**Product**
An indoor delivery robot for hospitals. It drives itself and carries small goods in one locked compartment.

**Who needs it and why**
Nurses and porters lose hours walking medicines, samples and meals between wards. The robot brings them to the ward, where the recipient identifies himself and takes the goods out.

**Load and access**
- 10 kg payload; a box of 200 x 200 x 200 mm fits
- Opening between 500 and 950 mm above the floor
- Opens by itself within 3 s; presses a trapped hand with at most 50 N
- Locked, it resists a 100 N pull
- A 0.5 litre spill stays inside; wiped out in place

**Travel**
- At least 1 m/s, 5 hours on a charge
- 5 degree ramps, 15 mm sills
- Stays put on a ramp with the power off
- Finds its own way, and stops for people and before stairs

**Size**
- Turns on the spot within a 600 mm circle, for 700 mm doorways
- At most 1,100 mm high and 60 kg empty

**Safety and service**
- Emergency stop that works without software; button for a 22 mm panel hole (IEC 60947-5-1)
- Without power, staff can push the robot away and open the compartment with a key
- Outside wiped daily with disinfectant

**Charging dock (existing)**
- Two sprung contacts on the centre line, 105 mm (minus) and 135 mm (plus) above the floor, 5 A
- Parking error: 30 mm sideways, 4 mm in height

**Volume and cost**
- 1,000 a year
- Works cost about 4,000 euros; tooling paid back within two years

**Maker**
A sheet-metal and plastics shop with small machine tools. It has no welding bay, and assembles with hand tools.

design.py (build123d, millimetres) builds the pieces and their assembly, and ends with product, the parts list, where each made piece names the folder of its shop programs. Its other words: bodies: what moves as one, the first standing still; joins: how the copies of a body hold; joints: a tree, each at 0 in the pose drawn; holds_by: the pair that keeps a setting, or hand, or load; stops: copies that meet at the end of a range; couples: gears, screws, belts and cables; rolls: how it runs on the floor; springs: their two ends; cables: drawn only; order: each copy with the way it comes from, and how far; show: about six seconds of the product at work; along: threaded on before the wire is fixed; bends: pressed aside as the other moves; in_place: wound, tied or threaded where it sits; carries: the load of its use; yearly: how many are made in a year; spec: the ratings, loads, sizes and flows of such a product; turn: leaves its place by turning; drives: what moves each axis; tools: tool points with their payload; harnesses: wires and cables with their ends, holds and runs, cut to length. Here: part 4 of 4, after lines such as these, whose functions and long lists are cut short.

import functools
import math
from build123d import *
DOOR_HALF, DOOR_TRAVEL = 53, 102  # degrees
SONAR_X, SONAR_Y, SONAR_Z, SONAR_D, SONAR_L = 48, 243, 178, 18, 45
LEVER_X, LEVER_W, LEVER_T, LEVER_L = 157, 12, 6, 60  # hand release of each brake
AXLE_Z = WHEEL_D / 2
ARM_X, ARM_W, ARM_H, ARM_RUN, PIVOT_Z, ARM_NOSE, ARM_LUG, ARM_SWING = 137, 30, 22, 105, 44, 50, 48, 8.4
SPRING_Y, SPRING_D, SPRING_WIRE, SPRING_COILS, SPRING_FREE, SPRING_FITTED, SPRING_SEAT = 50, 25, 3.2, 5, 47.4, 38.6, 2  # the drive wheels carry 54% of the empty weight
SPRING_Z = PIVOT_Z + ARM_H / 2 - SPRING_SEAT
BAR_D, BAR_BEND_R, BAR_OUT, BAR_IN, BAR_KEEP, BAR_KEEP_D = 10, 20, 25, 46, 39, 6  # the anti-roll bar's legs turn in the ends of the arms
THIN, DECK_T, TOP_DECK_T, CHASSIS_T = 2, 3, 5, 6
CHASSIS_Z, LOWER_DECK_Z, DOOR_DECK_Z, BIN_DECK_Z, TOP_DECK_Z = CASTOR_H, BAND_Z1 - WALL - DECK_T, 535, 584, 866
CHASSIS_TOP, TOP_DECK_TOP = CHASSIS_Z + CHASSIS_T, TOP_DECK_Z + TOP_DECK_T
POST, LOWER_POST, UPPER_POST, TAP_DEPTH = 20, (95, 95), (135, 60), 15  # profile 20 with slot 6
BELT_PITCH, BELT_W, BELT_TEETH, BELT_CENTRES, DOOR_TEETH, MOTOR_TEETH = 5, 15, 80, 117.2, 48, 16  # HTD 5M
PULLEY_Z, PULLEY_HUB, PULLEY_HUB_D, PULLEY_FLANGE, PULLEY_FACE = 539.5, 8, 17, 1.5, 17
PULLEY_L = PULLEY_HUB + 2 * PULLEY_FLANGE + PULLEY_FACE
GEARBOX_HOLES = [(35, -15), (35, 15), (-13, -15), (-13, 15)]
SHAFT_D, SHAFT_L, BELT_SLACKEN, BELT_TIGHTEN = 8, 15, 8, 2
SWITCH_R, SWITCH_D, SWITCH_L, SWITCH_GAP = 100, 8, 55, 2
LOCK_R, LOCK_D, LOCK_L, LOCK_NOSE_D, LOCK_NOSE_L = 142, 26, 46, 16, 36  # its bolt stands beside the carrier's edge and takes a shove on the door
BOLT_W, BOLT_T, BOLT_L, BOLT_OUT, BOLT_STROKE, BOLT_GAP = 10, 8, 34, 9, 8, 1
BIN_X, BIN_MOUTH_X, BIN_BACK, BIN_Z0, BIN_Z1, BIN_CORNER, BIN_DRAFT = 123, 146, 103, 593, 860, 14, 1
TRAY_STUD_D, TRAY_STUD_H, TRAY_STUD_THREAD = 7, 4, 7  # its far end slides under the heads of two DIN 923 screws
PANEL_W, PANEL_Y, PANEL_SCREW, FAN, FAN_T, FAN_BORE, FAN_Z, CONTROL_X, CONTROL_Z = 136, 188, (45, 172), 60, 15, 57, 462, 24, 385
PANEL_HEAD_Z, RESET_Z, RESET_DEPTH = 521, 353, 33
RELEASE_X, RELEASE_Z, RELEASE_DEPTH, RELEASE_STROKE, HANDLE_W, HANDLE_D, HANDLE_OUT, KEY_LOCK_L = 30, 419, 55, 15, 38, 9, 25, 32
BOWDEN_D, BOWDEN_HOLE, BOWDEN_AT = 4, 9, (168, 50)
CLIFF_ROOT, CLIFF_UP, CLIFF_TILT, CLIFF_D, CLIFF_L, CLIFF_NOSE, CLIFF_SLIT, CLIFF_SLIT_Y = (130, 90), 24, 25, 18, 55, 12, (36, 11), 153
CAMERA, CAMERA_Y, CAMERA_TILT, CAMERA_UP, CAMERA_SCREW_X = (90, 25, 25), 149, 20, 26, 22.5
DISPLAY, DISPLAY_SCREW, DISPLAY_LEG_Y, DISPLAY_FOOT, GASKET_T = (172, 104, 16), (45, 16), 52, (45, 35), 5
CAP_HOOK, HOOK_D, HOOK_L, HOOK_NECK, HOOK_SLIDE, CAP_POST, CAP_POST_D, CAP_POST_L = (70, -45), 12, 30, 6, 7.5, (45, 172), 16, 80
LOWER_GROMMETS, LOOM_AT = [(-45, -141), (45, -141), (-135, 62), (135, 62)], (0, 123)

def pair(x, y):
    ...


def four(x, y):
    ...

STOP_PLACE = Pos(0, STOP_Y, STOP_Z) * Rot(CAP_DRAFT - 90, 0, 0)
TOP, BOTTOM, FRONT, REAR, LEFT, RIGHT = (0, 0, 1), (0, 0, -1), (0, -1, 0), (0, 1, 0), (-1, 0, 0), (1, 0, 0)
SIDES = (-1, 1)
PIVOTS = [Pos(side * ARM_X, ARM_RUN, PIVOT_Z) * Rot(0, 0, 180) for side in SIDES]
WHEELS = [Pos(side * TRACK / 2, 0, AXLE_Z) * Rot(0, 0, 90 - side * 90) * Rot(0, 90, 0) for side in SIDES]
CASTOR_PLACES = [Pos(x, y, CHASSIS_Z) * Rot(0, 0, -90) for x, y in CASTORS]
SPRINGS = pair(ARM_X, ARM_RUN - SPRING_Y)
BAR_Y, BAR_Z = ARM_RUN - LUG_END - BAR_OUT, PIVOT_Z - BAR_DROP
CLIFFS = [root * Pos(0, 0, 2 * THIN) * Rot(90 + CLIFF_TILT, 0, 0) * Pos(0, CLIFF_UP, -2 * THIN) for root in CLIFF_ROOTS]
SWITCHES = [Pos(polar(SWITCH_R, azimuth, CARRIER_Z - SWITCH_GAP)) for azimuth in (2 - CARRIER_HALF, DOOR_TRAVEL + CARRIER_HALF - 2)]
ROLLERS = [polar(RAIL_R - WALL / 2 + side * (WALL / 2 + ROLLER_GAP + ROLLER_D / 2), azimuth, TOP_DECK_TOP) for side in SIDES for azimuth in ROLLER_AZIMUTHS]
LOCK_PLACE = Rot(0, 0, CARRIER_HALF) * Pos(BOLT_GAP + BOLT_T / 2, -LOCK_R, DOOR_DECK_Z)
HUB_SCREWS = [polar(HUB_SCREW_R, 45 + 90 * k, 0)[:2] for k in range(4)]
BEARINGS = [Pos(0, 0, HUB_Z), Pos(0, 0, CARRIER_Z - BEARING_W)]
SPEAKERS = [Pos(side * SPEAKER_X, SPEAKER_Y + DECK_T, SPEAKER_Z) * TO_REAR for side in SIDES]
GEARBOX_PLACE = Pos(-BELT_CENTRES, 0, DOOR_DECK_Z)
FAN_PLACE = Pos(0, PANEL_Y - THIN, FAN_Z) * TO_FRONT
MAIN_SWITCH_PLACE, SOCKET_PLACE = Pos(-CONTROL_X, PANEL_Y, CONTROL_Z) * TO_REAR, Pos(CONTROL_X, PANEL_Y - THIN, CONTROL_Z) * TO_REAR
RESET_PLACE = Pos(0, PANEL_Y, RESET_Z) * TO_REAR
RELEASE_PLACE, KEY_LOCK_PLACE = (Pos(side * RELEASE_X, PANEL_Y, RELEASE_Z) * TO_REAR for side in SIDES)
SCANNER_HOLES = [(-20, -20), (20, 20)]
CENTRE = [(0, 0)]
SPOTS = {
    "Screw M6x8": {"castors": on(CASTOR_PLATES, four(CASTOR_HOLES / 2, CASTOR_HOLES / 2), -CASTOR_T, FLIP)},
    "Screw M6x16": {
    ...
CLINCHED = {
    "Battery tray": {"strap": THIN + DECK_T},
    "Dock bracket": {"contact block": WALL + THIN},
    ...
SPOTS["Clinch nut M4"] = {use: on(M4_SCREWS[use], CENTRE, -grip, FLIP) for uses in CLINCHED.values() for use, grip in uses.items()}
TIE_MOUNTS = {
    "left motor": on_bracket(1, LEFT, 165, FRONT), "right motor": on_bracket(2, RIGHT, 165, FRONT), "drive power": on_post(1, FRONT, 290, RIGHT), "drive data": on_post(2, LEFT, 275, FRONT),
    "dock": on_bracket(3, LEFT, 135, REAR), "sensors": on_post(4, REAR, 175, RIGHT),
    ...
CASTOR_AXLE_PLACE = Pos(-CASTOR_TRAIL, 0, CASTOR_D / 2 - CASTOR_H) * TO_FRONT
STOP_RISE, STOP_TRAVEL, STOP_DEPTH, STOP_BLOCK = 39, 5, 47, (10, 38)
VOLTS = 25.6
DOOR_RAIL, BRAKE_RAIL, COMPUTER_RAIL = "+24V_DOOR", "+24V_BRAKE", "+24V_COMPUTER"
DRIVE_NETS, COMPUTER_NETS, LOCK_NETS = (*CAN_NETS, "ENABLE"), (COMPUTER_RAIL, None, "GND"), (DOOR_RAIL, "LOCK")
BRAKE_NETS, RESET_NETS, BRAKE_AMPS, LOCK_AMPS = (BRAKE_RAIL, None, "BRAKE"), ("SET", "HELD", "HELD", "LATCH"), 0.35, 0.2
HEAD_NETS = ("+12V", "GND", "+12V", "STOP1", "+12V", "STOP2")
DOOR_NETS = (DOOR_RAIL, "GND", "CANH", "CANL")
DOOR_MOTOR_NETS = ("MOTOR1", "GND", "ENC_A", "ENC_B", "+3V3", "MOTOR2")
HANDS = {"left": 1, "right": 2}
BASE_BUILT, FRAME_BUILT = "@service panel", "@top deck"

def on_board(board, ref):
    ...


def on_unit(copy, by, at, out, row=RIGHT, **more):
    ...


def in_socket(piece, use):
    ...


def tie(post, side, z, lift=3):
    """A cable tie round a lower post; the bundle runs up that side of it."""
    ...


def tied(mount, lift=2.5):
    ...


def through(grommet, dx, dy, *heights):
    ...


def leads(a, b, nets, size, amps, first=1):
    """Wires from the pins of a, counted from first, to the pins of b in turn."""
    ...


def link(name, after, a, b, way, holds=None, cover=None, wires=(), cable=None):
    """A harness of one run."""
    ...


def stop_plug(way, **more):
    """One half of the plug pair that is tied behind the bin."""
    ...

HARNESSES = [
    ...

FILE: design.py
    {"name": "Service panel", "after": BASE_BUILT,
     "ends": {"main": on_board("Power", "J2"), "charge": on_board("Power", "J5"), "cooling": on_board("Power", "J6"), "latch": on_board("Power", "J13"),
              "reset": on_unit("Reset button-1", "solder", (RESET_PLACE * Pos(0, 0, -RESET_DEPTH)).position, FRONT, pitch=8),
              "handle": on_unit("Brake release-1", "lead", (RELEASE_PLACE * Pos(-7, 0, -40)).position, LEFT, TOP),
              "switch": on_unit("Main switch-1", "spade 6.3", (-CONTROL_X, PANEL_Y - 20, CONTROL_Z), FRONT, TOP, pitch=12),
              "socket": on_unit("Charge socket-1", "solder", (SOCKET_PLACE * Pos(0, 0, -12)).position, FRONT, pitch=7.6),
              "fan": on_unit("Fan frame-1", "lead", (-FAN / 2, PANEL_Y - THIN - 2, FAN_Z), LEFT, TOP)},
     "holds": {"t": tie(3, RIGHT, 335, 5.5)},
     "runs": [["main", 185, (-135, 35, 320), (-84, 62, 298), "t"], ["charge", 110, "t"], ["cooling", 120, "t"], ["t", 120, "switch"], ["t", 170, "socket"], ["t", 190, "fan"],
              ["latch", 155, "t"], ["t", 125, "reset"], ["t", 130, "handle"]],
     "wires": [*leads("main", "switch", ("FUSED", "MAIN"), "AWG12 silicone", 16), *leads("charge", "socket", ("SOCKET", None, "GND"), "AWG18 silicone", 5), *leads("cooling", "fan", ("+12V", "GND"), "AWG24", 0.13),
               *leads("latch", "reset", RESET_NETS[:2], "AWG24", 0.02), *leads("latch", "handle", RESET_NETS[2:], "AWG24", 0.02, 3)]},
    link("Door", FRAME_BUILT, on_board("Controller", "J4"), on_board("Door", "J1"), [125, "low", 105, "high", 140], {"low": tie(4, LEFT, 330, 2), "high": tie(4, LEFT, 430, 2)}, "twisted", (DOOR_NETS, "AWG22", 0.9)),
    link("Door motor", FRAME_BUILT, on_board("Door", "J2"), on_unit("Door motor-1", "lead", (GEARBOX_PLACE * Pos(38, 0, -85)).position, RIGHT, REAR),
         [115], cover="ties", wires=(DOOR_MOTOR_NETS, "AWG26", 0.6)),
    link("Door lock", FRAME_BUILT, on_board("Door", "J5"), on_unit("Door lock-1", "lead", LOCK_PLACE.position + Vector(0, LOCK_D / 2, -15), REAR),
         [125, (58, 35, 500), "t", 95], {"t": tied("lock", 1.6)}, "twisted", (LOCK_NETS, "AWG24", LOCK_AMPS)),
    link("Shut switch", FRAME_BUILT, on_board("Door", "J3"), on_unit("End switch-1", "lead", (SWITCHES[0] * Pos(0, 0, -SWITCH_L)).position, BOTTOM),
         [105, (22, 28, 500), "t", 140, (-25, -75, 492)], {"t": tied("shut switch", 1.9)}, "sleeve", ((DOOR_RAIL, "SHUT", "GND"), "AWG24", 0.02)),
    link("Open switch", FRAME_BUILT, on_board("Door", "J4"), on_unit("End switch-2", "lead", (SWITCHES[1] * Pos(0, 0, -SWITCH_L)).position, BOTTOM),
         [115, (46, 52, 480)], cover="sleeve", wires=((DOOR_RAIL, "OPEN", "GND"), "AWG24", 0.02)),
    {"name": "Head", "after": FRAME_BUILT,
     "ends": {"board": on_board("Power", "J8"), "panel": in_socket("Touch panel", "power"), "stop": stop_plug(BOTTOM)},
     "holds": {"low": tie(3, FRONT, 360), "high": tie(3, FRONT, 440), "bin low": tied("head low"), "bin high": tied("head high")},
     "runs": [{"via": ["board", 145, "low", 85, "high", 320, (-88, 78, 475), *through(LOOM_AT, -7, 0, 528, 595), "bin low"], "cover": "braid"},
              {"via": ["bin low", 100, "bin high", 165, *through(LOOM_AT, -7, 0, TOP_DECK_Z), "panel"], "cover": "twisted"}, {"via": ["bin low", 130, "stop"], "cover": "sleeve"}],
     "wires": [*leads("board", "panel", HEAD_NETS[:2], "AWG22", 0.7), *leads("board", "stop", HEAD_NETS[2:], "AWG24", 0.04, 3)]},
    link("Stop button", "Emergency stop contacts-1", stop_plug(TOP, mates="Head.stop", after="@cap"),
         on_unit("Emergency stop contacts-1", "ferrule", (STOP_PLACE * Pos(-STOP_BLOCK[1] / 2, 0, 8 - STOP_DEPTH)).position, LEFT, TOP, pitch=4),  # two terminals lie at each end of the blocks
         [160, (-75, 160, 862), (-62, 152, 900)], cover="sleeve", wires=(HEAD_NETS[2:], "AWG24", 0.06)),
    link("Screen data", FRAME_BUILT, in_socket("Navigation computer", "screen"), in_socket("Touch panel", "data"), [360, *through(LOOM_AT, 1, -6, 528, 595), "low", 100, "high", 140, *through(LOOM_AT, 1, 5, TOP_DECK_Z)],
         {"low": tied("screen low", 2.1), "high": tied("screen high", 2.1)}, cable={"kind": "Cat6", "d": 4}),
    link("Camera", FRAME_BUILT, in_socket("Navigation computer", "camera"), in_socket("Depth camera", "data"),
         [365, *through(LOOM_AT, 5, 6, 528, 595), "t", 145, (-92, 145, 660)], {"t": tied("camera", 2.1)}, cable={"kind": "USB cable", "d": 4, "amps": 0.5}),
    {"name": "Speakers", "after": FRAME_BUILT,
     "ends": {"panel": in_socket("Touch panel", "speakers"),
              **{hand: on_unit(f"Speaker-{k}", "solder", (SPEAKERS[k - 1] * Pos(0, -15, -12)).position, TOP, pitch=4) for hand, k in HANDS.items()}},
     "holds": {"high": tied("speakers high", 1.3), "low": tied("speakers low", 1.3)},
     "runs": [{"via": ["panel", 165, *through(LOOM_AT, 8, -2, TOP_DECK_Z), "high", 100, "low"], "cover": "twisted"}, ["low", 135, (-30, 128, 672), "left"], ["low", 95, "right"]],
     "wires": [wire for hand, k in HANDS.items() for wire in leads("panel", hand, (f"{hand} audio+", f"{hand} audio-"), "AWG26", 0.6, 2 * k - 1)]},
]


def brake_cable(hand, side):
    x, y = side * BOWDEN_AT[0], BOWDEN_AT[1]
    return {"d": BOWDEN_D, "finish": "black plastic", "through": [
        ["frame", (side * 3 - RELEASE_X, PANEL_Y - RELEASE_DEPTH, RELEASE_Z), FRONT], ["frame", (side * LOWER_POST[0], y, RELEASE_Z - 15), (side, 0, 0)],
        ["frame", (x, y, 325), BOTTOM], ["frame", (x, y, LOWER_DECK_Z - 4), BOTTOM], [f"{hand} arm", (side * LEVER_X, 0, AXLE_Z + LEVER_L), (0, -0.6, -0.8)]]}


BOWDEN_CABLES = [brake_cable("left", -1), brake_cable("right", 1), {"d": BOWDEN_D, "finish": "black plastic", "through": [
    ["frame", (RELEASE_X, PANEL_Y - KEY_LOCK_L, RELEASE_Z), FRONT], ["frame", (62, 20, 455), (0.2, -0.9, 0.4)], ["frame", tuple(LOCK_PLACE.position + Vector(0, LOCK_D / 2, 6 - LOCK_L)), FRONT]]}]


# ---------------------------------------------------------------- the product
def several(piece, count, first=1):
    return [f"{piece}-{k}" for k in range(first, first + count)]


def named(piece, *uses):
    """The copies of a small part that serve these uses."""
    served = [use for use, spots in SPOTS[piece].items() for _ in spots]
    return [f"{piece}-{k}" for k, use in enumerate(served, 1) if use in uses]


def put(names, way=TOP, travel=40):
    return {"put": [names] if isinstance(names, str) else names, "from": way, "travel": travel}


def fit(piece, use, travel=25, sign=1):
    """The steps that bring small parts in along their own axes."""
    ways = {}
    for name, spot in zip(named(piece, use), SPOTS[piece][use]):
        ways.setdefault(tuple(round(sign * v, 5) + 0 for v in Plane(spot).z_dir), []).append(name)
    return [put(names, way, travel) for way, names in ways.items()]


def stick_mounts(piece):
    return [put(f"Tie mount-{k}", tuple(place.z_dir), 10) for k, (host, place) in enumerate(TIE_MOUNTS.values(), 1) if host.startswith(piece)]


def group(name, first, *steps):
    return {"group": name, "steps": [{"put": [first]}, *steps]}


def made(material, finish, *names, **more):
    return {name: {"folder": name.lower().replace(" ", "_"), "material": material, "finish": finish, **more} for name in names}


def unit(name, material, finish, grams, **more):
    return {"bought": name, "material": material, "finish": finish, "grams": grams, **more}


def threads(male, d, pitch, z0, z1, points=CENTRE):
    return [{"male": male, "d": d, "pitch": pitch, "from": [x, y, z0], "to": [x, y, z1]} for x, y in points]


def hub_threads(bore, hub):
    return [{"male": False, "d": 4, "pitch": 0.7, "from": [x * bore / 2, y * bore / 2, PULLEY_HUB / 2], "to": [x * hub / 2, y * hub / 2, PULLEY_HUB / 2]} for x, y in ((1, 0), (0, 1))]


def hinge(name, carrier, place, axis, **more):
    return {"name": name, "type": "hinge", "on": carrier, "moves": name, "at": tuple(place.position), "axis": axis, **more}


def clinch(host):
    return [step for use in CLINCHED[host] for step in fit("Clinch nut M4", use, 10)]


def wheel_steps(hand, k):
    outward = LEFT if hand == "left" else RIGHT
    return [
        group(f"{hand} cup", f"Spring cup-{k}", put(f"Bump buffer-{k}", BOTTOM)), put(f"@{hand} cup", BOTTOM), put(f"Cup clip-{k}"),
        group(f"{hand} wheel", f"Suspension arm-{k}", *fit("Pivot bush", hand), put(f"Bar bush-{k}", FRONT),
              put([f"Hub motor stator-{k}", f"Hub motor rotor-{k}", f"Tyre-{k}"], outward),
              put(f"Axle clamp-{k}"), *fit("Screw M6x16", f"{hand} clamp"),
              put(f"Pivot bracket-{k}"), put(f"Pivot pin-{k}", RIGHT if hand == "left" else LEFT, 50), put(several("Pin clip", 2, 2 * k - 1), TOP, 20)),
        put(f"Spring-{k}", BOTTOM, 60), put(f"@{hand} wheel", BOTTOM, 120),
    ]


HUB_MOTOR = "hub servo motor 24 V 150 W, 5 N m, 12 N m peak, tyre 165 x 45, sealed bearings, encoder 4096, spring-applied brake 6 N m with hand release, 24 V 8 W"
CASTOR = "swivel castor, top plate 60 x 60, 50 x 20 rubber, offset 18, 40 kg"
DOOR_MOTOR = "spur gear motor 24 V 30 rpm, 1.8 N m, back-drivable, 58 x 40, shaft 8 mm, with Hall encoder and suppressor"
DOOR_LOCK = "solenoid latch bolt M16 x 1, 24 V 5 W, spring-locked, stroke 8, 1000 N across, with cable release"
BRAKE_RELEASE = "twist-lock T-handle M16 x 1 for two Bowden cables, stroke 15, with 1 NC contact"
STOP_BUTTON = "emergency stop button 22 mm, 30 mm head, twist release, 2 NC"
CASE_FAN = "axial fan 60 x 60 x 15, 12 V, 28 m3/h"
WHITE, BLACK = "white plastic", "black plastic"

product = {
    "name": "Hospital delivery robot",
    "yearly": 1000,
    "pieces": {
        **made("ABS", WHITE, "Front skirt", "Rear skirt", "Front shell", "Rear shell", "Left cheek", "Right cheek", "Bib", "Crescent cover", "Hatch", "Bin", "Bin lip", "Skirt boss", "Lower boss", "Upper boss"),
        **made("PC-ABS", "#101012 plastic", "Top cap", "Door surround", "Door"),
        **made("PC-ABS V0", BLACK, "Contact block"),
        **made("ABS", BLACK, "Slot liner", "Door rail"),
        **made("PC", "#15161a plastic", "Side insert"),
        **made("PC", "clear", "Camera window"),
        **made("PC", "#e6ecff plastic", "Light band"),
        **made("mild steel S235", "black paint", "Chassis", "Lower deck"),
        **made("mild steel S235", "zinc steel", "Pivot bracket", "Axle clamp", "Battery strap", "Deck bracket", "Door deck", "Door carrier", "Pulley bracket"),
        **made("steel DC01", "zinc steel", "Battery tray", "Dock bracket", "Scanner bracket", "Service panel", "Screen bracket"),
        **made("steel DC01", "black paint", "Scanner hood"),
        **made("aluminium 5052-H32", "aluminium", "Bin deck", "Top deck"),
        **made("aluminium 6063-T6", "aluminium", "Lower post", "Upper post"),
        **made("aluminium 6061-T6", "aluminium", "Suspension arm", "Door hub"),
        **made("free-cutting steel 11SMnPb30", "zinc steel", "Spring cup", "King pin", "King pin spacer", "Bearing spacer", "Deck pillar", "Cap hook", "Cap post"),
        **made("stainless steel 303", "stainless steel", "Pivot pin"),
        **made("spring steel", "blackened steel", "Spring", "Anti roll bar"),
        **made("acetal (POM)", WHITE, "Guide roller", "Bar bush"),
        **made("copper", "nickel", "Charging strip"),
        **made("foam", "black rubber", "Battery pad", "Bin pad", "Screen gasket"),
        **made("FR4", "green plastic", "Power board", "Controller board", "Door board"),
        "Hub motor stator": unit(HUB_MOTOR, "steel", "steel", 2250),
        "Hub motor rotor": unit(HUB_MOTOR, "aluminium", "black paint", 1350),
        "Tyre": unit(HUB_MOTOR, "rubber", "black rubber", 450),
        "Castor plate": unit(CASTOR, "zinc steel", "zinc steel", 86),
        "Castor fork": unit(CASTOR, "zinc steel", "zinc steel", 93),
        "Castor wheel": unit(CASTOR, "rubber", "dark grey rubber", 33),
        "Battery": unit("LiFePO4 battery pack 25.6 V 20 Ah, with BMS protection, thermistor and CAN", "ABS", "#27406e plastic", 5400),
        "Servo drive": unit("two-channel servo drive 24 V, 15 A a channel, CAN", "aluminium", "black paint", 450),
        "Navigation computer": unit("fanless navigation computer 9 to 36 V 25 W, with Wi-Fi, 4G and lift radio", "aluminium", "dark grey paint", 1300,
                                    threads=threads(True, 6.35, 0.7, DECK_T, DECK_T + 6, [(-55, 0), (0, 0), (55, 0)])),
        "Aerial": unit("angled SMA aerial", "ABS", BLACK, 10, threads=threads(False, 6.35, 0.7, 0, 7)),
        "Laser scanner": unit("laser scanner 12 V 4 W, 20 m, Ethernet", "PC", BLACK, 160, threads=threads(False, 3, 0.5, 0, 6, SCANNER_HOLES)),
        "Depth camera": unit("stereo depth camera 90 x 25 x 25, USB-C, 2 W", "aluminium", "aluminium", 75, threads=threads(False, 3, 0.5, 0, -4, pair(CAMERA_SCREW_X, 0))),
        "Touch panel": unit("7 inch touch panel with screen computer and amplifier, 12 V 8 W", "glass", "#c4c6f0 plastic", 480, threads=threads(False, 3, 0.5, 0, 6, four(*DISPLAY_SCREW))),
        "Ultrasonic sensor": unit("ultrasonic sensor M18 x 45, 5 V", "PBT", BLACK, 25, threads=threads(True, SONAR_D, 1, 0, -SONAR_L)),
        "Sensor nut": unit("sensor nut M18 x 1", "PA6", BLACK, 2, threads=threads(False, SONAR_D, 1, 0, 4)),
        "End switch": unit("inductive proximity switch M8 x 55, 10 to 30 V, NPN, 4 mm", "brass", "nickel", 18, threads=threads(True, SWITCH_D, 1, 0, -SWITCH_L)),
        "Cliff sensor": unit("laser time-of-flight sensor M18 x 55, 1.5 m, class 1, 10 ms, 10 to 30 V, NPN", "brass", "nickel", 45, threads=threads(True, CLIFF_D, 1, CLIFF_NOSE, CLIFF_NOSE - CLIFF_L)),
        "Switch nut": {"bought": "ISO4035 M8x1"},
        "Speaker": unit("voice loudspeaker 4 ohm 3 W, square frame 40 mm", "steel", "black paint", 44),
        "Fan frame": unit(CASE_FAN, "PBT", BLACK, 24.4),
        "Fan rotor": unit(CASE_FAN, "PBT", "dark grey plastic", 16.8),
        "Main switch": unit("rocker switch 22 x 30, 30 A, 36 V DC", "PA6", BLACK, 18),
        "Charge socket": unit("circular panel socket GX16, 2 poles, 7 A", "zinc alloy", "nickel", 12, threads=threads(True, 16, 1, 0, 11.5)),
        "Reset button": unit("panel push button 16 mm, momentary, flush, 3 A", "stainless steel 304", "stainless steel", 16, threads=threads(True, 16, 1, 0, -15)),
        "Brake release": unit(BRAKE_RELEASE, "zinc alloy", "nickel", 55, threads=threads(True, 16, 1, 0, -15)),
        "Brake handle": unit(BRAKE_RELEASE, "steel", "red plastic", 20),
        "Key lock": unit("key-operated emergency release lock M16 x 1, for a Bowden cable", "brass", "nickel", 35, threads=threads(True, 16, 1, 0, -15)),
        "Door lock": unit(DOOR_LOCK, "steel", "zinc steel", 170, threads=threads(True, LOCK_NOSE_D, 1, 0, LOCK_NOSE_L)),
        "Door bolt": unit(DOOR_LOCK, "steel", "steel", 20),
        "Door lock nut": unit("thin nut M16 x 1, 22 across", "steel", "zinc steel", 8, threads=threads(False, LOCK_NOSE_D, 1, 0, 5)),
        "Socket nut": unit("panel nut M16 x 1", "brass", "nickel", 1.4, threads=threads(False, 16, 1, 0, 2)),
        "Emergency stop body": unit(STOP_BUTTON, "PA6", "yellow plastic", 14, threads=threads(True, 22, 1.5, -0.5, -13)),
        "Emergency stop head": unit(STOP_BUTTON, "PA6", "red plastic", 10),
        "Emergency stop ring": unit(STOP_BUTTON, "PA6", "grey plastic", 4, threads=threads(False, 22, 1.5, 0, -6)),
        "Emergency stop contacts": unit(STOP_BUTTON, "PA6", "grey plastic", 28),
        "LED strip": unit("LED strip 5 V 2.5 W, cold white, self-adhesive", "silicone", WHITE, 25),
        "Bumper": unit("safety edge 22 x 14, self-adhesive, with 8k2 end resistor", "rubber EPDM", "grey rubber", 140),
        "Door motor": unit(DOOR_MOTOR, "zinc alloy", "zinc alloy", 380, threads=threads(False, 4, 0.7, 0, -6, GEARBOX_HOLES)),
        "Door motor shaft": unit(DOOR_MOTOR, "steel", "steel", 40),
        "Motor pulley": unit("timing pulley HTD 5M, 16 teeth, 15 mm belt, bore 8", "aluminium", "aluminium", 24, threads=hub_threads(SHAFT_D, PULLEY_HUB_D)),
        "Door pulley": unit("timing pulley HTD 5M, 48 teeth, 15 mm belt, bore 36, no hub, four M4 on 48", "aluminium", "aluminium", 175, threads=threads(False, 4, 0.7, PULLEY_L, PULLEY_HUB, HUB_SCREWS)),
        "Belt": unit(f"timing belt HTD 5M, 15 wide, endless, {BELT_TEETH * BELT_PITCH} long", "rubber", "black rubber", 22, flexible=True),
        "Bearing inner ring": {"bought": "BEARING 6001"},
        "Bearing outer ring": {"bought": "BEARING 6001"},
        "Stop sleeve": unit("rubber buffer sleeve 12 x 20 x 46", "rubber", "black rubber", 11),
        "Buffer": unit("rubber buffer 15 x 8, stud M4 x 6", "rubber", "black rubber", 5, threads=threads(True, 4, 0.7, 0, -6)),
        "Bump buffer": unit("rubber buffer 15 x 30, stud M4 x 6", "rubber", "black rubber", 10, threads=threads(True, 4, 0.7, 0, -6)),
        "Cup clip": unit("shaft circlip DIN 471 32 x 1.5, groove 30.3 x 1.6", "spring steel", "blackened steel", 3.5, flexible=True),
        "Bracket pin": unit("slotted spring pin ISO 8752 3 x 10, heavy duty, 6.32 kN", "spring steel", "blackened steel", 0.35),
        "Tray stud": unit("slotted pan head screw with shoulder, DIN 923 M5 x 4", "steel", "zinc steel", 4, threads=threads(True, 5, 0.8, 0, -TRAY_STUD_THREAD)),
        "Pivot bush": unit("flanged plain bush 10 x 12 x 10, flange 18, plastic", "acetal (POM)", "grey plastic", 1),
        "Pulley bush": unit("flanged plain bush 8 x 10 x 5.5, flange 15, plastic", "acetal (POM)", "grey plastic", 0.4),
        "Grommet": unit("push-in rubber grommet for a 30 mm hole, bore 24, 3 mm panel", "rubber", "black rubber", 3.5),
        "Top grommet": unit("push-in rubber grommet for a 30 mm hole, bore 24, 5 mm panel", "rubber", "black rubber", 4),
        "Small grommet": unit("push-in rubber grommet for a 9 mm hole, bore 6, 3 mm panel", "rubber", "black rubber", 0.5),
        "Insert tape": unit("double-sided acrylic foam tape 25 x 0.8", "foam", "black rubber", 4.5),
        "Shell lap": unit("PVC cover strip 30 x 1.5, from the roll, 600 long", "PVC", WHITE, 37),
        "Skirt lap": unit("PVC cover strip 30 x 1.5, from the roll, 155 long", "PVC", WHITE, 10),
        **{name: unit(f"soft closed-cell EPDM foam sealing strip 10 x 5, self-adhesive, {length} long", "foam", "black rubber", grams)
           for name, length, grams in (("Cap seal", 650, 5), ("Left cheek seal", 112, 1), ("Right cheek seal", 112, 1))},
        **{name: unit(f"flocked lip seal 9 x 4.5, self-adhesive, {length} long", "rubber EPDM", "black rubber", 3, flexible=True) for name, length in (("Inner wiper", 284), ("Outer wiper", 297))},
        "Door edge": unit("soft edge lip 8 x 3, 40 Shore A", "rubber EPDM", "black rubber", 8),
        "Screen joint": unit("MS polymer sanitary sealant, solvent-free", "rubber", "black rubber", 2),
        "Tie mount": unit("self-adhesive cable tie mount 19 x 19", "PA6", WHITE, 1),
        "Roller screw": unit("shoulder screw 6 x 8, M5, ISO 7379, 12.9", "steel", "blackened steel", 5, threads=threads(True, 5, 0.8, -2.4, -9.5)),
        "Slot nut": unit("slot nut for profile 20, slot 6, M5, with sprung ball", "steel", "zinc steel", 2, threads=threads(False, 5, 0.8, -0.6, -5)),
        # All screws have a polyamide locking patch (DIN 267-28); buffers, cap hooks and cap posts take a locker that spares plastics
        **{name: {"bought": name.replace("Screw", "ISO7380")} for name in SPOTS if name.startswith("Screw")},
        "Set screw": {"bought": "ISO4026 M4x4"},
        "Clinch nut M4": {"bought": "CLINCH M4"},
        "Clinch nut M5": {"bought": "CLINCH M5"},
        "Board standoff": {"bought": "STANDOFF M3x10"},
        "Insert M4": {"bought": "INSERT M4x6"},
        "Strip stud": {"bought": "STUD M3x12"},
        "Drive stud": {"bought": "STUD M4x15"},
        "Fan stud": {"bought": "STUD M4x25"},
        "Lock nut M4": {"bought": "ISO10511 M4"},
        "Pulley pin": {"bought": "ISO2338 8x22"},
        "Nut M3": {"bought": "ISO4032 M3"},
        "Washer M5": {"bought": "ISO7089 M5"},
        "Pin clip": {"bought": "DIN6799 8"},
    },
    "bodies": {
        "frame": ["Chassis-1"],
        **{f"{hand} arm": [f"Suspension arm-{k}", f"Axle clamp-{k}", f"Hub motor stator-{k}", *named("Pivot bush", hand), f"Bar bush-{k}",
                           *named("Screw M6x16", f"{hand} clamp"), *named("Screw M4x8", f"{hand} bar")] for hand, k in HANDS.items()},
        **{f"{hand} wheel": [f"Hub motor rotor-{k}", f"Tyre-{k}"] for hand, k in HANDS.items()},
        **{f"castor swivel {k}": [f"Castor fork-{k}"] for k in range(1, 5)},
        **{f"castor wheel {k}": [f"Castor wheel-{k}"] for k in range(1, 5)},
        **{f"guide roller {k}": [f"Guide roller-{k}"] for k in range(1, len(ROLLERS) + 1)},
        "door": ["Door hub-1", "Door pulley-1", "Door carrier-1", "Door-1", "Door rail-1", "Door edge-1", *several("Bearing outer ring", 2), *named("Screw M4x16", "carrier"), *named("Screw M4x8", "door"), *named("Clinch nut M4", "door")],
        "door motor": ["Door motor shaft-1", "Motor pulley-1", "Pulley pin-1", *named("Set screw", "motor pulley")],
        "fan": ["Fan rotor-1"],
        "door bolt": ["Door bolt-1"],
        "brake handle": ["Brake handle-1"],
        "stop button": ["Emergency stop head-1"],
    },
    "joins": [
        # Shells, bosses and laps are bonded in a jig: a nest takes the skin by its trimmed edges, and pins at the frame's screw places carry the bosses.
        # Bumper, tape, seals, wipers, LED strips, foam and tie mounts are self-adhesive
        *[[name, "Front skirt-1", "glue"] for name in several("Skirt boss", 4)],
        *[[name, "Rear skirt-1", "glue"] for name in (*several("Skirt boss", 4, 5), "Bumper-1")],
        *[[name, "Front shell-1", "glue"] for name in (*several("Lower boss", 2), *several("Upper boss", 2), *several("Insert tape", 2))],
        *[[name, "Door surround-1", "glue"] for name in ("Front shell-1", "Left cheek-1", "Right cheek-1", "Bib-1", "Crescent cover-1")],
        *[[f"Insert tape-{k}", name, "glue"] for hand, k in HANDS.items() for name in (f"{hand.title()} cheek-1", f"Side insert-{k}")], ["Camera window-1", "Rear shell-1", "glue"],
        *[[f"Shell lap-{k}", name, "glue"] for hand, k in HANDS.items() for name in ("Front shell-1", f"{hand.title()} cheek-1")], *[[name, "Front skirt-1", "glue"] for name in several("Skirt lap", 2)],
        ["Cap seal-1", "Rear shell-1", "glue"], *[[f"{hand.title()} cheek seal-1", f"{hand.title()} cheek-1", "glue"] for hand in HANDS],
        ["Bin lip-1", "Bin-1", "glue"], ["Inner wiper-1", "Bin lip-1", "glue"], ["Outer wiper-1", "Door surround-1", "glue"], ["Door rail-1", "Door-1", "glue"], ["Door edge-1", "Door-1", "glue"],
        ["Screen joint-1", "Top cap-1", "glue"], ["Screen joint-1", "Touch panel-1", "glue"],
        ["LED strip-1", "Light band-1", "glue"], ["LED strip-2", "Light band-2", "glue"],
        ["Battery pad-1", "Battery strap-1", "glue"], *[[name, "Bin deck-1", "glue"] for name in several("Bin pad", 2)], ["Screen gasket-1", "Touch panel-1", "glue"],
        *[[f"Tie mount-{k}", host, "glue"] for k, (host, _) in enumerate(TIE_MOUNTS.values(), 1)],
        ["Pulley pin-1", "Motor pulley-1", "glue"],  # retaining compound
        ["Main switch-1", "Service panel-1", "snap"],
        # The bushes come oversize, and are drawn as fitted
        ["Pulley bush-1", "Pulley bracket-1", "press"],
        *[[name, f"Suspension arm-{k}", "press"] for hand, k in HANDS.items() for name in (*named("Pivot bush", hand), f"Bar bush-{k}")],
        *[[f"Bracket pin-{k}", name, "press"] for k in range(1, 5) for name in ("Chassis-1", f"Pivot bracket-{(k + 1) // 2}")],
        *[[name, "Door hub-1", "press"] for name in several("Bearing outer ring", 2)],
        # Nuts, studs and standoffs are clinched into the sheet; their knurls and flush heads are left out
        *[[name, f"{host}-1", "press"] for host, uses in CLINCHED.items() for name in named("Clinch nut M4", *uses)],
        *[[name, "Top deck-1", "press"] for name in named("Clinch nut M5", "rollers")],
        *[[name, f"Deck bracket-{k}", "press"] for k, name in enumerate(named("Clinch nut M5", "deck brackets"), 1)],
        *[[name, "Battery tray-1", "press"] for name in several("Drive stud", 4)],
        *[[name, "Service panel-1", "press"] for name in several("Fan stud", 4)],
        *[[name, "Lower deck-1", "press"] for name in named("Board standoff", "lower boards")],
        *[[name, "Door deck-1", "press"] for name in named("Board standoff", "door board")],
        *[[f"Strip stud-{k}", f"Charging strip-{(k + 1) // 2}", "press"] for k in range(1, 5)],
        # The inserts are knurled, and are melted in
        *[[name, "Top cap-1", "press"] for name in named("Insert M4", "cap", "lugs")],
    ],
    "joints": [
        *[hinge(f"{hand} arm", "frame", PIVOTS[k - 1], LEFT, range=[-ARM_SWING, ARM_SWING]) for hand, k in HANDS.items()],  # 15 mm of droop and of bump
        *[hinge(f"{hand} wheel", f"{hand} arm", WHEELS[k - 1], RIGHT) for hand, k in HANDS.items()],
        *[hinge(f"castor swivel {k}", "frame", place, TOP) for k, place in enumerate(CASTOR_PLACES, 1)],
        *[hinge(f"castor wheel {k}", f"castor swivel {k}", place * CASTOR_AXLE_PLACE, RIGHT) for k, place in enumerate(CASTOR_PLACES, 1)],
        *[hinge(f"guide roller {k}", "frame", Pos(point), TOP) for k, point in enumerate(ROLLERS, 1)],
        hinge("door", "frame", BEARINGS[0], TOP, range=[0, DOOR_TRAVEL], after={"door bolt": BOLT_STROKE}),
        {"name": "door bolt", "type": "slide", "on": "frame", "moves": "door bolt", "at": tuple(LOCK_PLACE.position), "axis": BOTTOM, "range": [0, BOLT_STROKE]},
        {"name": "brake handle", "type": "slide", "on": "frame", "moves": "brake handle", "at": tuple(RELEASE_PLACE.position), "axis": REAR, "range": [0, RELEASE_STROKE],
         "holds_by": ["Brake release-1", "Brake handle-1"]},  # a twist locks it inside
        hinge("door motor", "frame", GEARBOX_PLACE, TOP),
        hinge("fan", "frame", FAN_PLACE, FRONT),
        {"name": "stop button", "type": "slide", "on": "frame", "moves": "stop button", "at": tuple(STOP_PLACE.position), "axis": tuple(-Plane(STOP_PLACE).z_dir), "range": [0, STOP_TRAVEL],
         "holds_by": ["Emergency stop body-1", "Emergency stop head-1"]},  # it latches inside, and a twist lets it go
    ],
    "stops": [
        *[{"joint": f"{hand} arm", "at": way * ARM_SWING, "between": [f"Suspension arm-{k}", f"{buffer}-{k}"]} for hand, k in HANDS.items() for way, buffer in zip(SIDES, ("Buffer", "Bump buffer"))],
        {"joint": "door", "at": 0, "between": ["Door carrier-1", "Stop sleeve-1"]},
        {"joint": "door", "at": DOOR_TRAVEL, "between": ["Door carrier-1", "Stop sleeve-2"]},
    ],
    "couples": [{"follows": "door motor", "drive": "door", "between": ["Motor pulley-1", "Door pulley-1"], "belt": "Belt-1"}],
    "springs": [
        *[{"copy": f"Spring-{k}", "from": [f"{hand} arm", [*SPRINGS[k - 1], SPRING_Z]], "to": ["frame", [*SPRINGS[k - 1], SPRING_Z + SPRING_FITTED]]} for hand, k in HANDS.items()],
        {"copy": "Anti roll bar-1", "from": ["left arm", [-ARM_X, BAR_Y + BAR_OUT + BAR_IN, BAR_Z]], "to": ["right arm", [ARM_X, BAR_Y + BAR_OUT + BAR_IN, BAR_Z]]},
    ],
    "rolls": {"along": REAR, "wheels": [*[[f"{hand} wheel", f"Tyre-{k}"] for hand, k in HANDS.items()], *[[f"castor wheel {k}", f"Castor wheel-{k}"] for k in range(1, 5)]]},
    "drives": [
        *[{"joint": f"{hand} wheel", "by": [f"Hub motor stator-{k}", f"Hub motor rotor-{k}"], "rated": 5, "peak": 12, "speed": 840, "brake": True} for hand, k in HANDS.items()],
        {"joint": "door", "by": ["Door motor-1", "Door motor shaft-1"], "rated": 5, "peak": 5.5, "speed": 50},  # the peak is the bridge's current limit; the bolt holds it shut
        {"joint": "door bolt", "by": ["Door lock-1", "Door bolt-1"], "rated": 5, "peak": 8, "speed": 100},
    ],
    "tools": [{"on": "Bin-1", "at": [0, -20, BIN_Z0 + 4], "payload_kg": 10}],
    "carries": [{"on": ["Bin-1"], "newtons": 100}],
    "harnesses": HARNESSES,
    "cables": BOWDEN_CABLES,
    "bends": [[wiper, name] for wiper in ("Inner wiper-1", "Outer wiper-1") for name in ("Door-1", "Door edge-1")],
    "order": [
        {"put": ["Chassis-1"]},
        *[put([f"Castor plate-{k}", f"Castor fork-{k}", f"Castor wheel-{k}"], BOTTOM) for k in range(1, 5)], *fit("Screw M6x8", "castors"),
        *fit("Buffer", "arms"), *fit("Tray stud", "tray"),
        *[step for hand, k in HANDS.items() for step in wheel_steps(hand, k)], *fit("Bracket pin", "pivot brackets"), *fit("Screw M5x12", "pivot brackets"),
        put("Anti roll bar-1", FRONT, 50), *[step for hand in HANDS for step in fit("Screw M4x8", f"{hand} bar")],
        *[group(f"strip {k}", f"Charging strip-{k}", put(several("Strip stud", 2, 2 * k - 1), REAR)) for k in (1, 2)],
        group("contacts", "Contact block-1", put("@strip 1", REAR), put("@strip 2", REAR), *fit("Nut M3", "strips", 40), *fit("Nut M3", "terminals", 40)),  # the ring terminals go on here
        *[group(f"ultrasonic {k}", f"Ultrasonic sensor-{k}", put(f"Sensor nut-{k + 2}", FRONT)) for k in (1, 2)],
        group("dock", "Dock bracket-1", *clinch("Dock bracket")), put("@dock"), *fit("Screw M4x8", "dock bracket"), put("@ultrasonic 1", FRONT), put("@ultrasonic 2", FRONT), *fit("Sensor nut", "over"),
        put("@contacts", REAR), *fit("Screw M4x8", "contact block"),
        put(several("Lower post", 4)), *fit("Screw M6x16", "lower posts"),
        *[group(f"deck bracket {k}", f"Deck bracket-{k}", put(name, BOTTOM)) for k, name in enumerate(named("Clinch nut M5", "deck brackets"), 1)],
        put(named("Slot nut", "deck brackets"), TOP, 340), *[put(f"@deck bracket {k}", way, 20) for k, way in enumerate((LEFT, RIGHT) * 2, 1)], *fit("Screw M5x8", "deck brackets"),
        group("scanner", "Scanner bracket-1", *clinch("Scanner bracket"), put("Laser scanner-1"), *fit("Screw M3x6", "scanner")),
        group("lower deck", "Lower deck-1", *clinch("Lower deck"), *fit("Board standoff", "lower boards", sign=-1), *fit("Grommet", "lower deck"), *fit("Small grommet", "lower deck"),
              put("@scanner", BOTTOM, 70), *fit("Screw M4x8", "scanner bracket"),
              put(["Power board-1", "Controller board-1"]), *fit("Screw M3x6", "lower boards"), *stick_mounts("Lower deck")),
        put("@lower deck", TOP, 340), *fit("Screw M5x8", "lower deck"), *stick_mounts("Lower post"), *stick_mounts("Deck bracket"),
        *[group(f"light {k}", f"Light band-{k}", put(f"LED strip-{k}", BOTTOM)) for k in (1, 2)], put("@light 1"), put("@light 2"), *fit("Screw M4x8", "light band"),
        put("Slot liner-1", TOP, 60), *fit("Screw M4x12", "slot liner"),
        group("strap", "Battery strap-1", put("Battery pad-1", BOTTOM)),
        group("battery", "Battery tray-1", *clinch("Battery tray"), *fit("Drive stud", "servo drive", sign=-1), put("Servo drive-1", FRONT), *fit("Lock nut M4", "servo drive"),
              put("Battery-1", TOP, 140), put("@strap"), *fit("Screw M4x8", "strap")),
        put("@battery", FRONT, 400), *fit("Screw M5x8", "tray", 180),
        *[group(f"cliff sensor {k}", f"Cliff sensor-{k}", put(name, tuple(Plane(CLIFFS[0]).z_dir))) for k, name in enumerate(named("Sensor nut", "cliff, under"), 1)],
        group("hood", "Scanner hood-1", *clinch("Scanner hood"), *[put(f"@cliff sensor {k}", tuple(-Plane(CLIFFS[0]).z_dir)) for k in (1, 2)], *fit("Sensor nut", "cliff, over", CLIFF_NOSE)),
        put("@hood", TOP, 60), *fit("Screw M4x8", "hood"),
        put(named("Slot nut", "computer"), TOP, 190), put("Navigation computer-1", FRONT, 60), *fit("Screw M5x8", "computer"), *fit("Aerial", "computer"), *stick_mounts("Navigation computer"),
        group("service panel", "Service panel-1", *clinch("Service panel"), *fit("Fan stud", "fan", 30, -1), put(["Fan frame-1", "Fan rotor-1"], FRONT), *fit("Lock nut M4", "fan"),
              put("Main switch-1", REAR), put("Charge socket-1", FRONT), put("Socket nut-1", REAR), put("Reset button-1", REAR),
              put(["Brake release-1", "Brake handle-1"], REAR, 60), put("Key lock-1", REAR), put(several("Socket nut", 3, 2), FRONT, 60)),
        put("@service panel"), *fit("Screw M4x8", "panel foot"),
        group("carrier", "Door carrier-1", *clinch("Door carrier")),
        group("door hub", "Door hub-1", put(["Bearing outer ring-1", "Bearing inner ring-1"], BOTTOM), put("Bearing spacer-1"), put(["Bearing outer ring-2", "Bearing inner ring-2"]),
              put("King pin-1"), put("Door pulley-1", BOTTOM), put("@carrier"), *fit("Screw M4x16", "carrier")),
        group("pulley bracket", "Pulley bracket-1", put("Pulley bush-1", BOTTOM, 10)),
        *[group(f"end switch {k}", f"End switch-{k}", put(f"Switch nut-{k}")) for k in (1, 2)],
        group("door drive", "Door deck-1", *clinch("Door deck"), *fit("Board standoff", "door board", sign=-1), *fit("Grommet", "door deck"), *stick_mounts("Door deck"),
              put(several("Deck pillar", 3)), *fit("Screw M6x16", "pillars"), put(several("Stop sleeve", 2), TOP, 50),
              put("@end switch 1"), put("@end switch 2"), *fit("Switch nut", "under"), put("Door board-1", BOTTOM), *fit("Screw M3x6", "door board"),
              put(["Door lock-1", "Door bolt-1"], BOTTOM, 50), put("Door lock nut-1", TOP, 50),
              put(["Door motor-1", "Door motor shaft-1"], BOTTOM), *fit("Screw M4x8", "door motor"), put("Motor pulley-1"), *fit("Set screw", "motor pulley", 10), put("Pulley pin-1"),
              put("King pin spacer-1"), put("@door hub", TOP, 50),
              {"put": ["Belt-1"], "in_place": "wound"},  # it is endless, and is slipped over the flanges with the motor slid inward
              *fit("Screw M6x16", "king pin"), {"put": ["@pulley bracket"], "path": [[0, 0, 5.7], [-90, 0, 0]]}, *fit("Screw M4x10", "pulley bracket", 45)),
        put("@door drive", TOP, 60), *fit("Screw M6x16", "door deck"), *fit("Screw M4x8", "panel head"),
        group("upper frame", "Bin deck-1", *fit("Grommet", "bin deck"), put("Depth camera-1", REAR), *fit("Screw M3x6", "camera"), put(several("Speaker", 2), REAR), *fit("Screw M3x6", "speakers"),
              put(several("Upper post", 4)), *fit("Screw M6x16", "upper posts"), put(several("Bin pad", 2))),
        put("@upper frame"), *fit("Screw M6x16", "bin deck"),
        group("bin", "Bin-1", put("Bin lip-1", FRONT), put("Inner wiper-1", FRONT)), put(named("Slot nut", "bin"), TOP, 240), put("@bin", FRONT, 300), *fit("Screw M5x8", "bin"), *stick_mounts("Bin"),
        group("screen", "Screen bracket-1", put("Touch panel-1"), *fit("Screw M3x6", "touch panel"), put("Screen gasket-1")),
        group("top deck", "Top deck-1", *clinch("Top deck"), *fit("Clinch nut M5", "rollers"), *fit("Top grommet", "top deck"),
              *fit("Washer M5", "rollers"), put(several("Guide roller", len(ROLLERS))), *fit("Roller screw", "rollers", 30), put("@screen"), *fit("Screw M4x12", "screen bracket")),
        put("@top deck"), *fit("Screw M6x16", "top deck"),
        group("door", "Door-1", put("Door rail-1", REAR), put("Door edge-1", LEFT)), {"put": ["@door"], "path": [[0, 0, 8], [0, -150, 0]]}, *fit("Screw M4x8", "door", 40),
        group("cap", "Top cap-1", *fit("Insert M4", "cap"), *fit("Insert M4", "lugs"), put(["Emergency stop body-1", "Emergency stop head-1"], tuple(Plane(STOP_PLACE).z_dir), 30),
              put("Emergency stop ring-1", tuple(-Plane(STOP_PLACE).z_dir), 25), put("Emergency stop contacts-1", tuple(-Plane(STOP_PLACE).z_dir), 15),
              put([*several("Cap hook", 2), *several("Cap post", 2)], BOTTOM)),

        # The cap is hooked in with its far side raised, and swung down over the screen's glass
        {"put": ["@cap"], "turn": {"at": [0, CAP_HOOK[1] - CAP_POST_D / 2, TOP_DECK_TOP], "axis": RIGHT, "angle": 1}, "path": [[0, -HOOK_SLIDE, 0], [0, 0, 9], [0, 4, 0], [0, 0, 170]]},
        {"put": named("Screw M6x16", "cap"), "path": [[0, 0, -45], [0, 100, 0]]}, {"put": ["Screen joint-1"], "in_place": "poured"},
        group("front skirt", "Front skirt-1", put(several("Skirt boss", 4), REAR), put("Skirt lap-1", RIGHT), put("Skirt lap-2", LEFT)), put("@front skirt", FRONT, 260), *fit("Screw M4x8", "front skirt"),
        group("rear skirt", "Rear skirt-1", put(several("Skirt boss", 4, 5), FRONT), put("Bumper-1", REAR)), put("@rear skirt", REAR, 260), *fit("Screw M4x8", "rear skirt"),
        group("front", "Door surround-1", put("Front shell-1", FRONT, 200), put(["Left cheek-1", "Right cheek-1", "Bib-1", "Crescent cover-1"], FRONT, 200),
              put([*several("Lower boss", 2), *several("Upper boss", 2)], REAR), put("Shell lap-1", RIGHT), put("Shell lap-2", LEFT),
              put("Left cheek seal-1", RIGHT), put("Right cheek seal-1", LEFT), put("Outer wiper-1", REAR),
              *[put(f"{piece}-{k}", way) for piece in ("Insert tape", "Side insert") for k, way in ((1, LEFT), (2, RIGHT))]),
        put("@front", FRONT, 260), *fit("Screw M4x12", "lower bosses", 80), *fit("Screw M4x8", "upper bosses"),
        group("rear", "Rear shell-1", put("Camera window-1", REAR), put("Cap seal-1", FRONT)), put("@rear", REAR, 260), *fit("Screw M4x8", "rear shell, low"), *fit("Screw M4x10", "rear shell, high"),
        *fit("Screw M4x8", "rear shell, top"),
        put("Hatch-1", REAR, 60), *fit("Screw M4x8", "hatch", 50),
    ],
    "show": [
        {"light": True, "seconds": 0.3},
        {"move": {"roll": 700}, "seconds": 1.6},
        {"move": {"door bolt": BOLT_STROKE}, "seconds": 0.2},
        {"move": {"door": DOOR_TRAVEL}, "seconds": 2.1},
        {"move": {"door": 0}, "seconds": 2.1},
        {"move": {"door bolt": 0}, "seconds": 0.2},
        {"move": {"roll": 0}, "seconds": 1.6},
    ],
    "spec": {"size": [500, 508, 970], "grams": 50000, "volts": VOLTS, "watts": 90, "run_hours": 5},
}
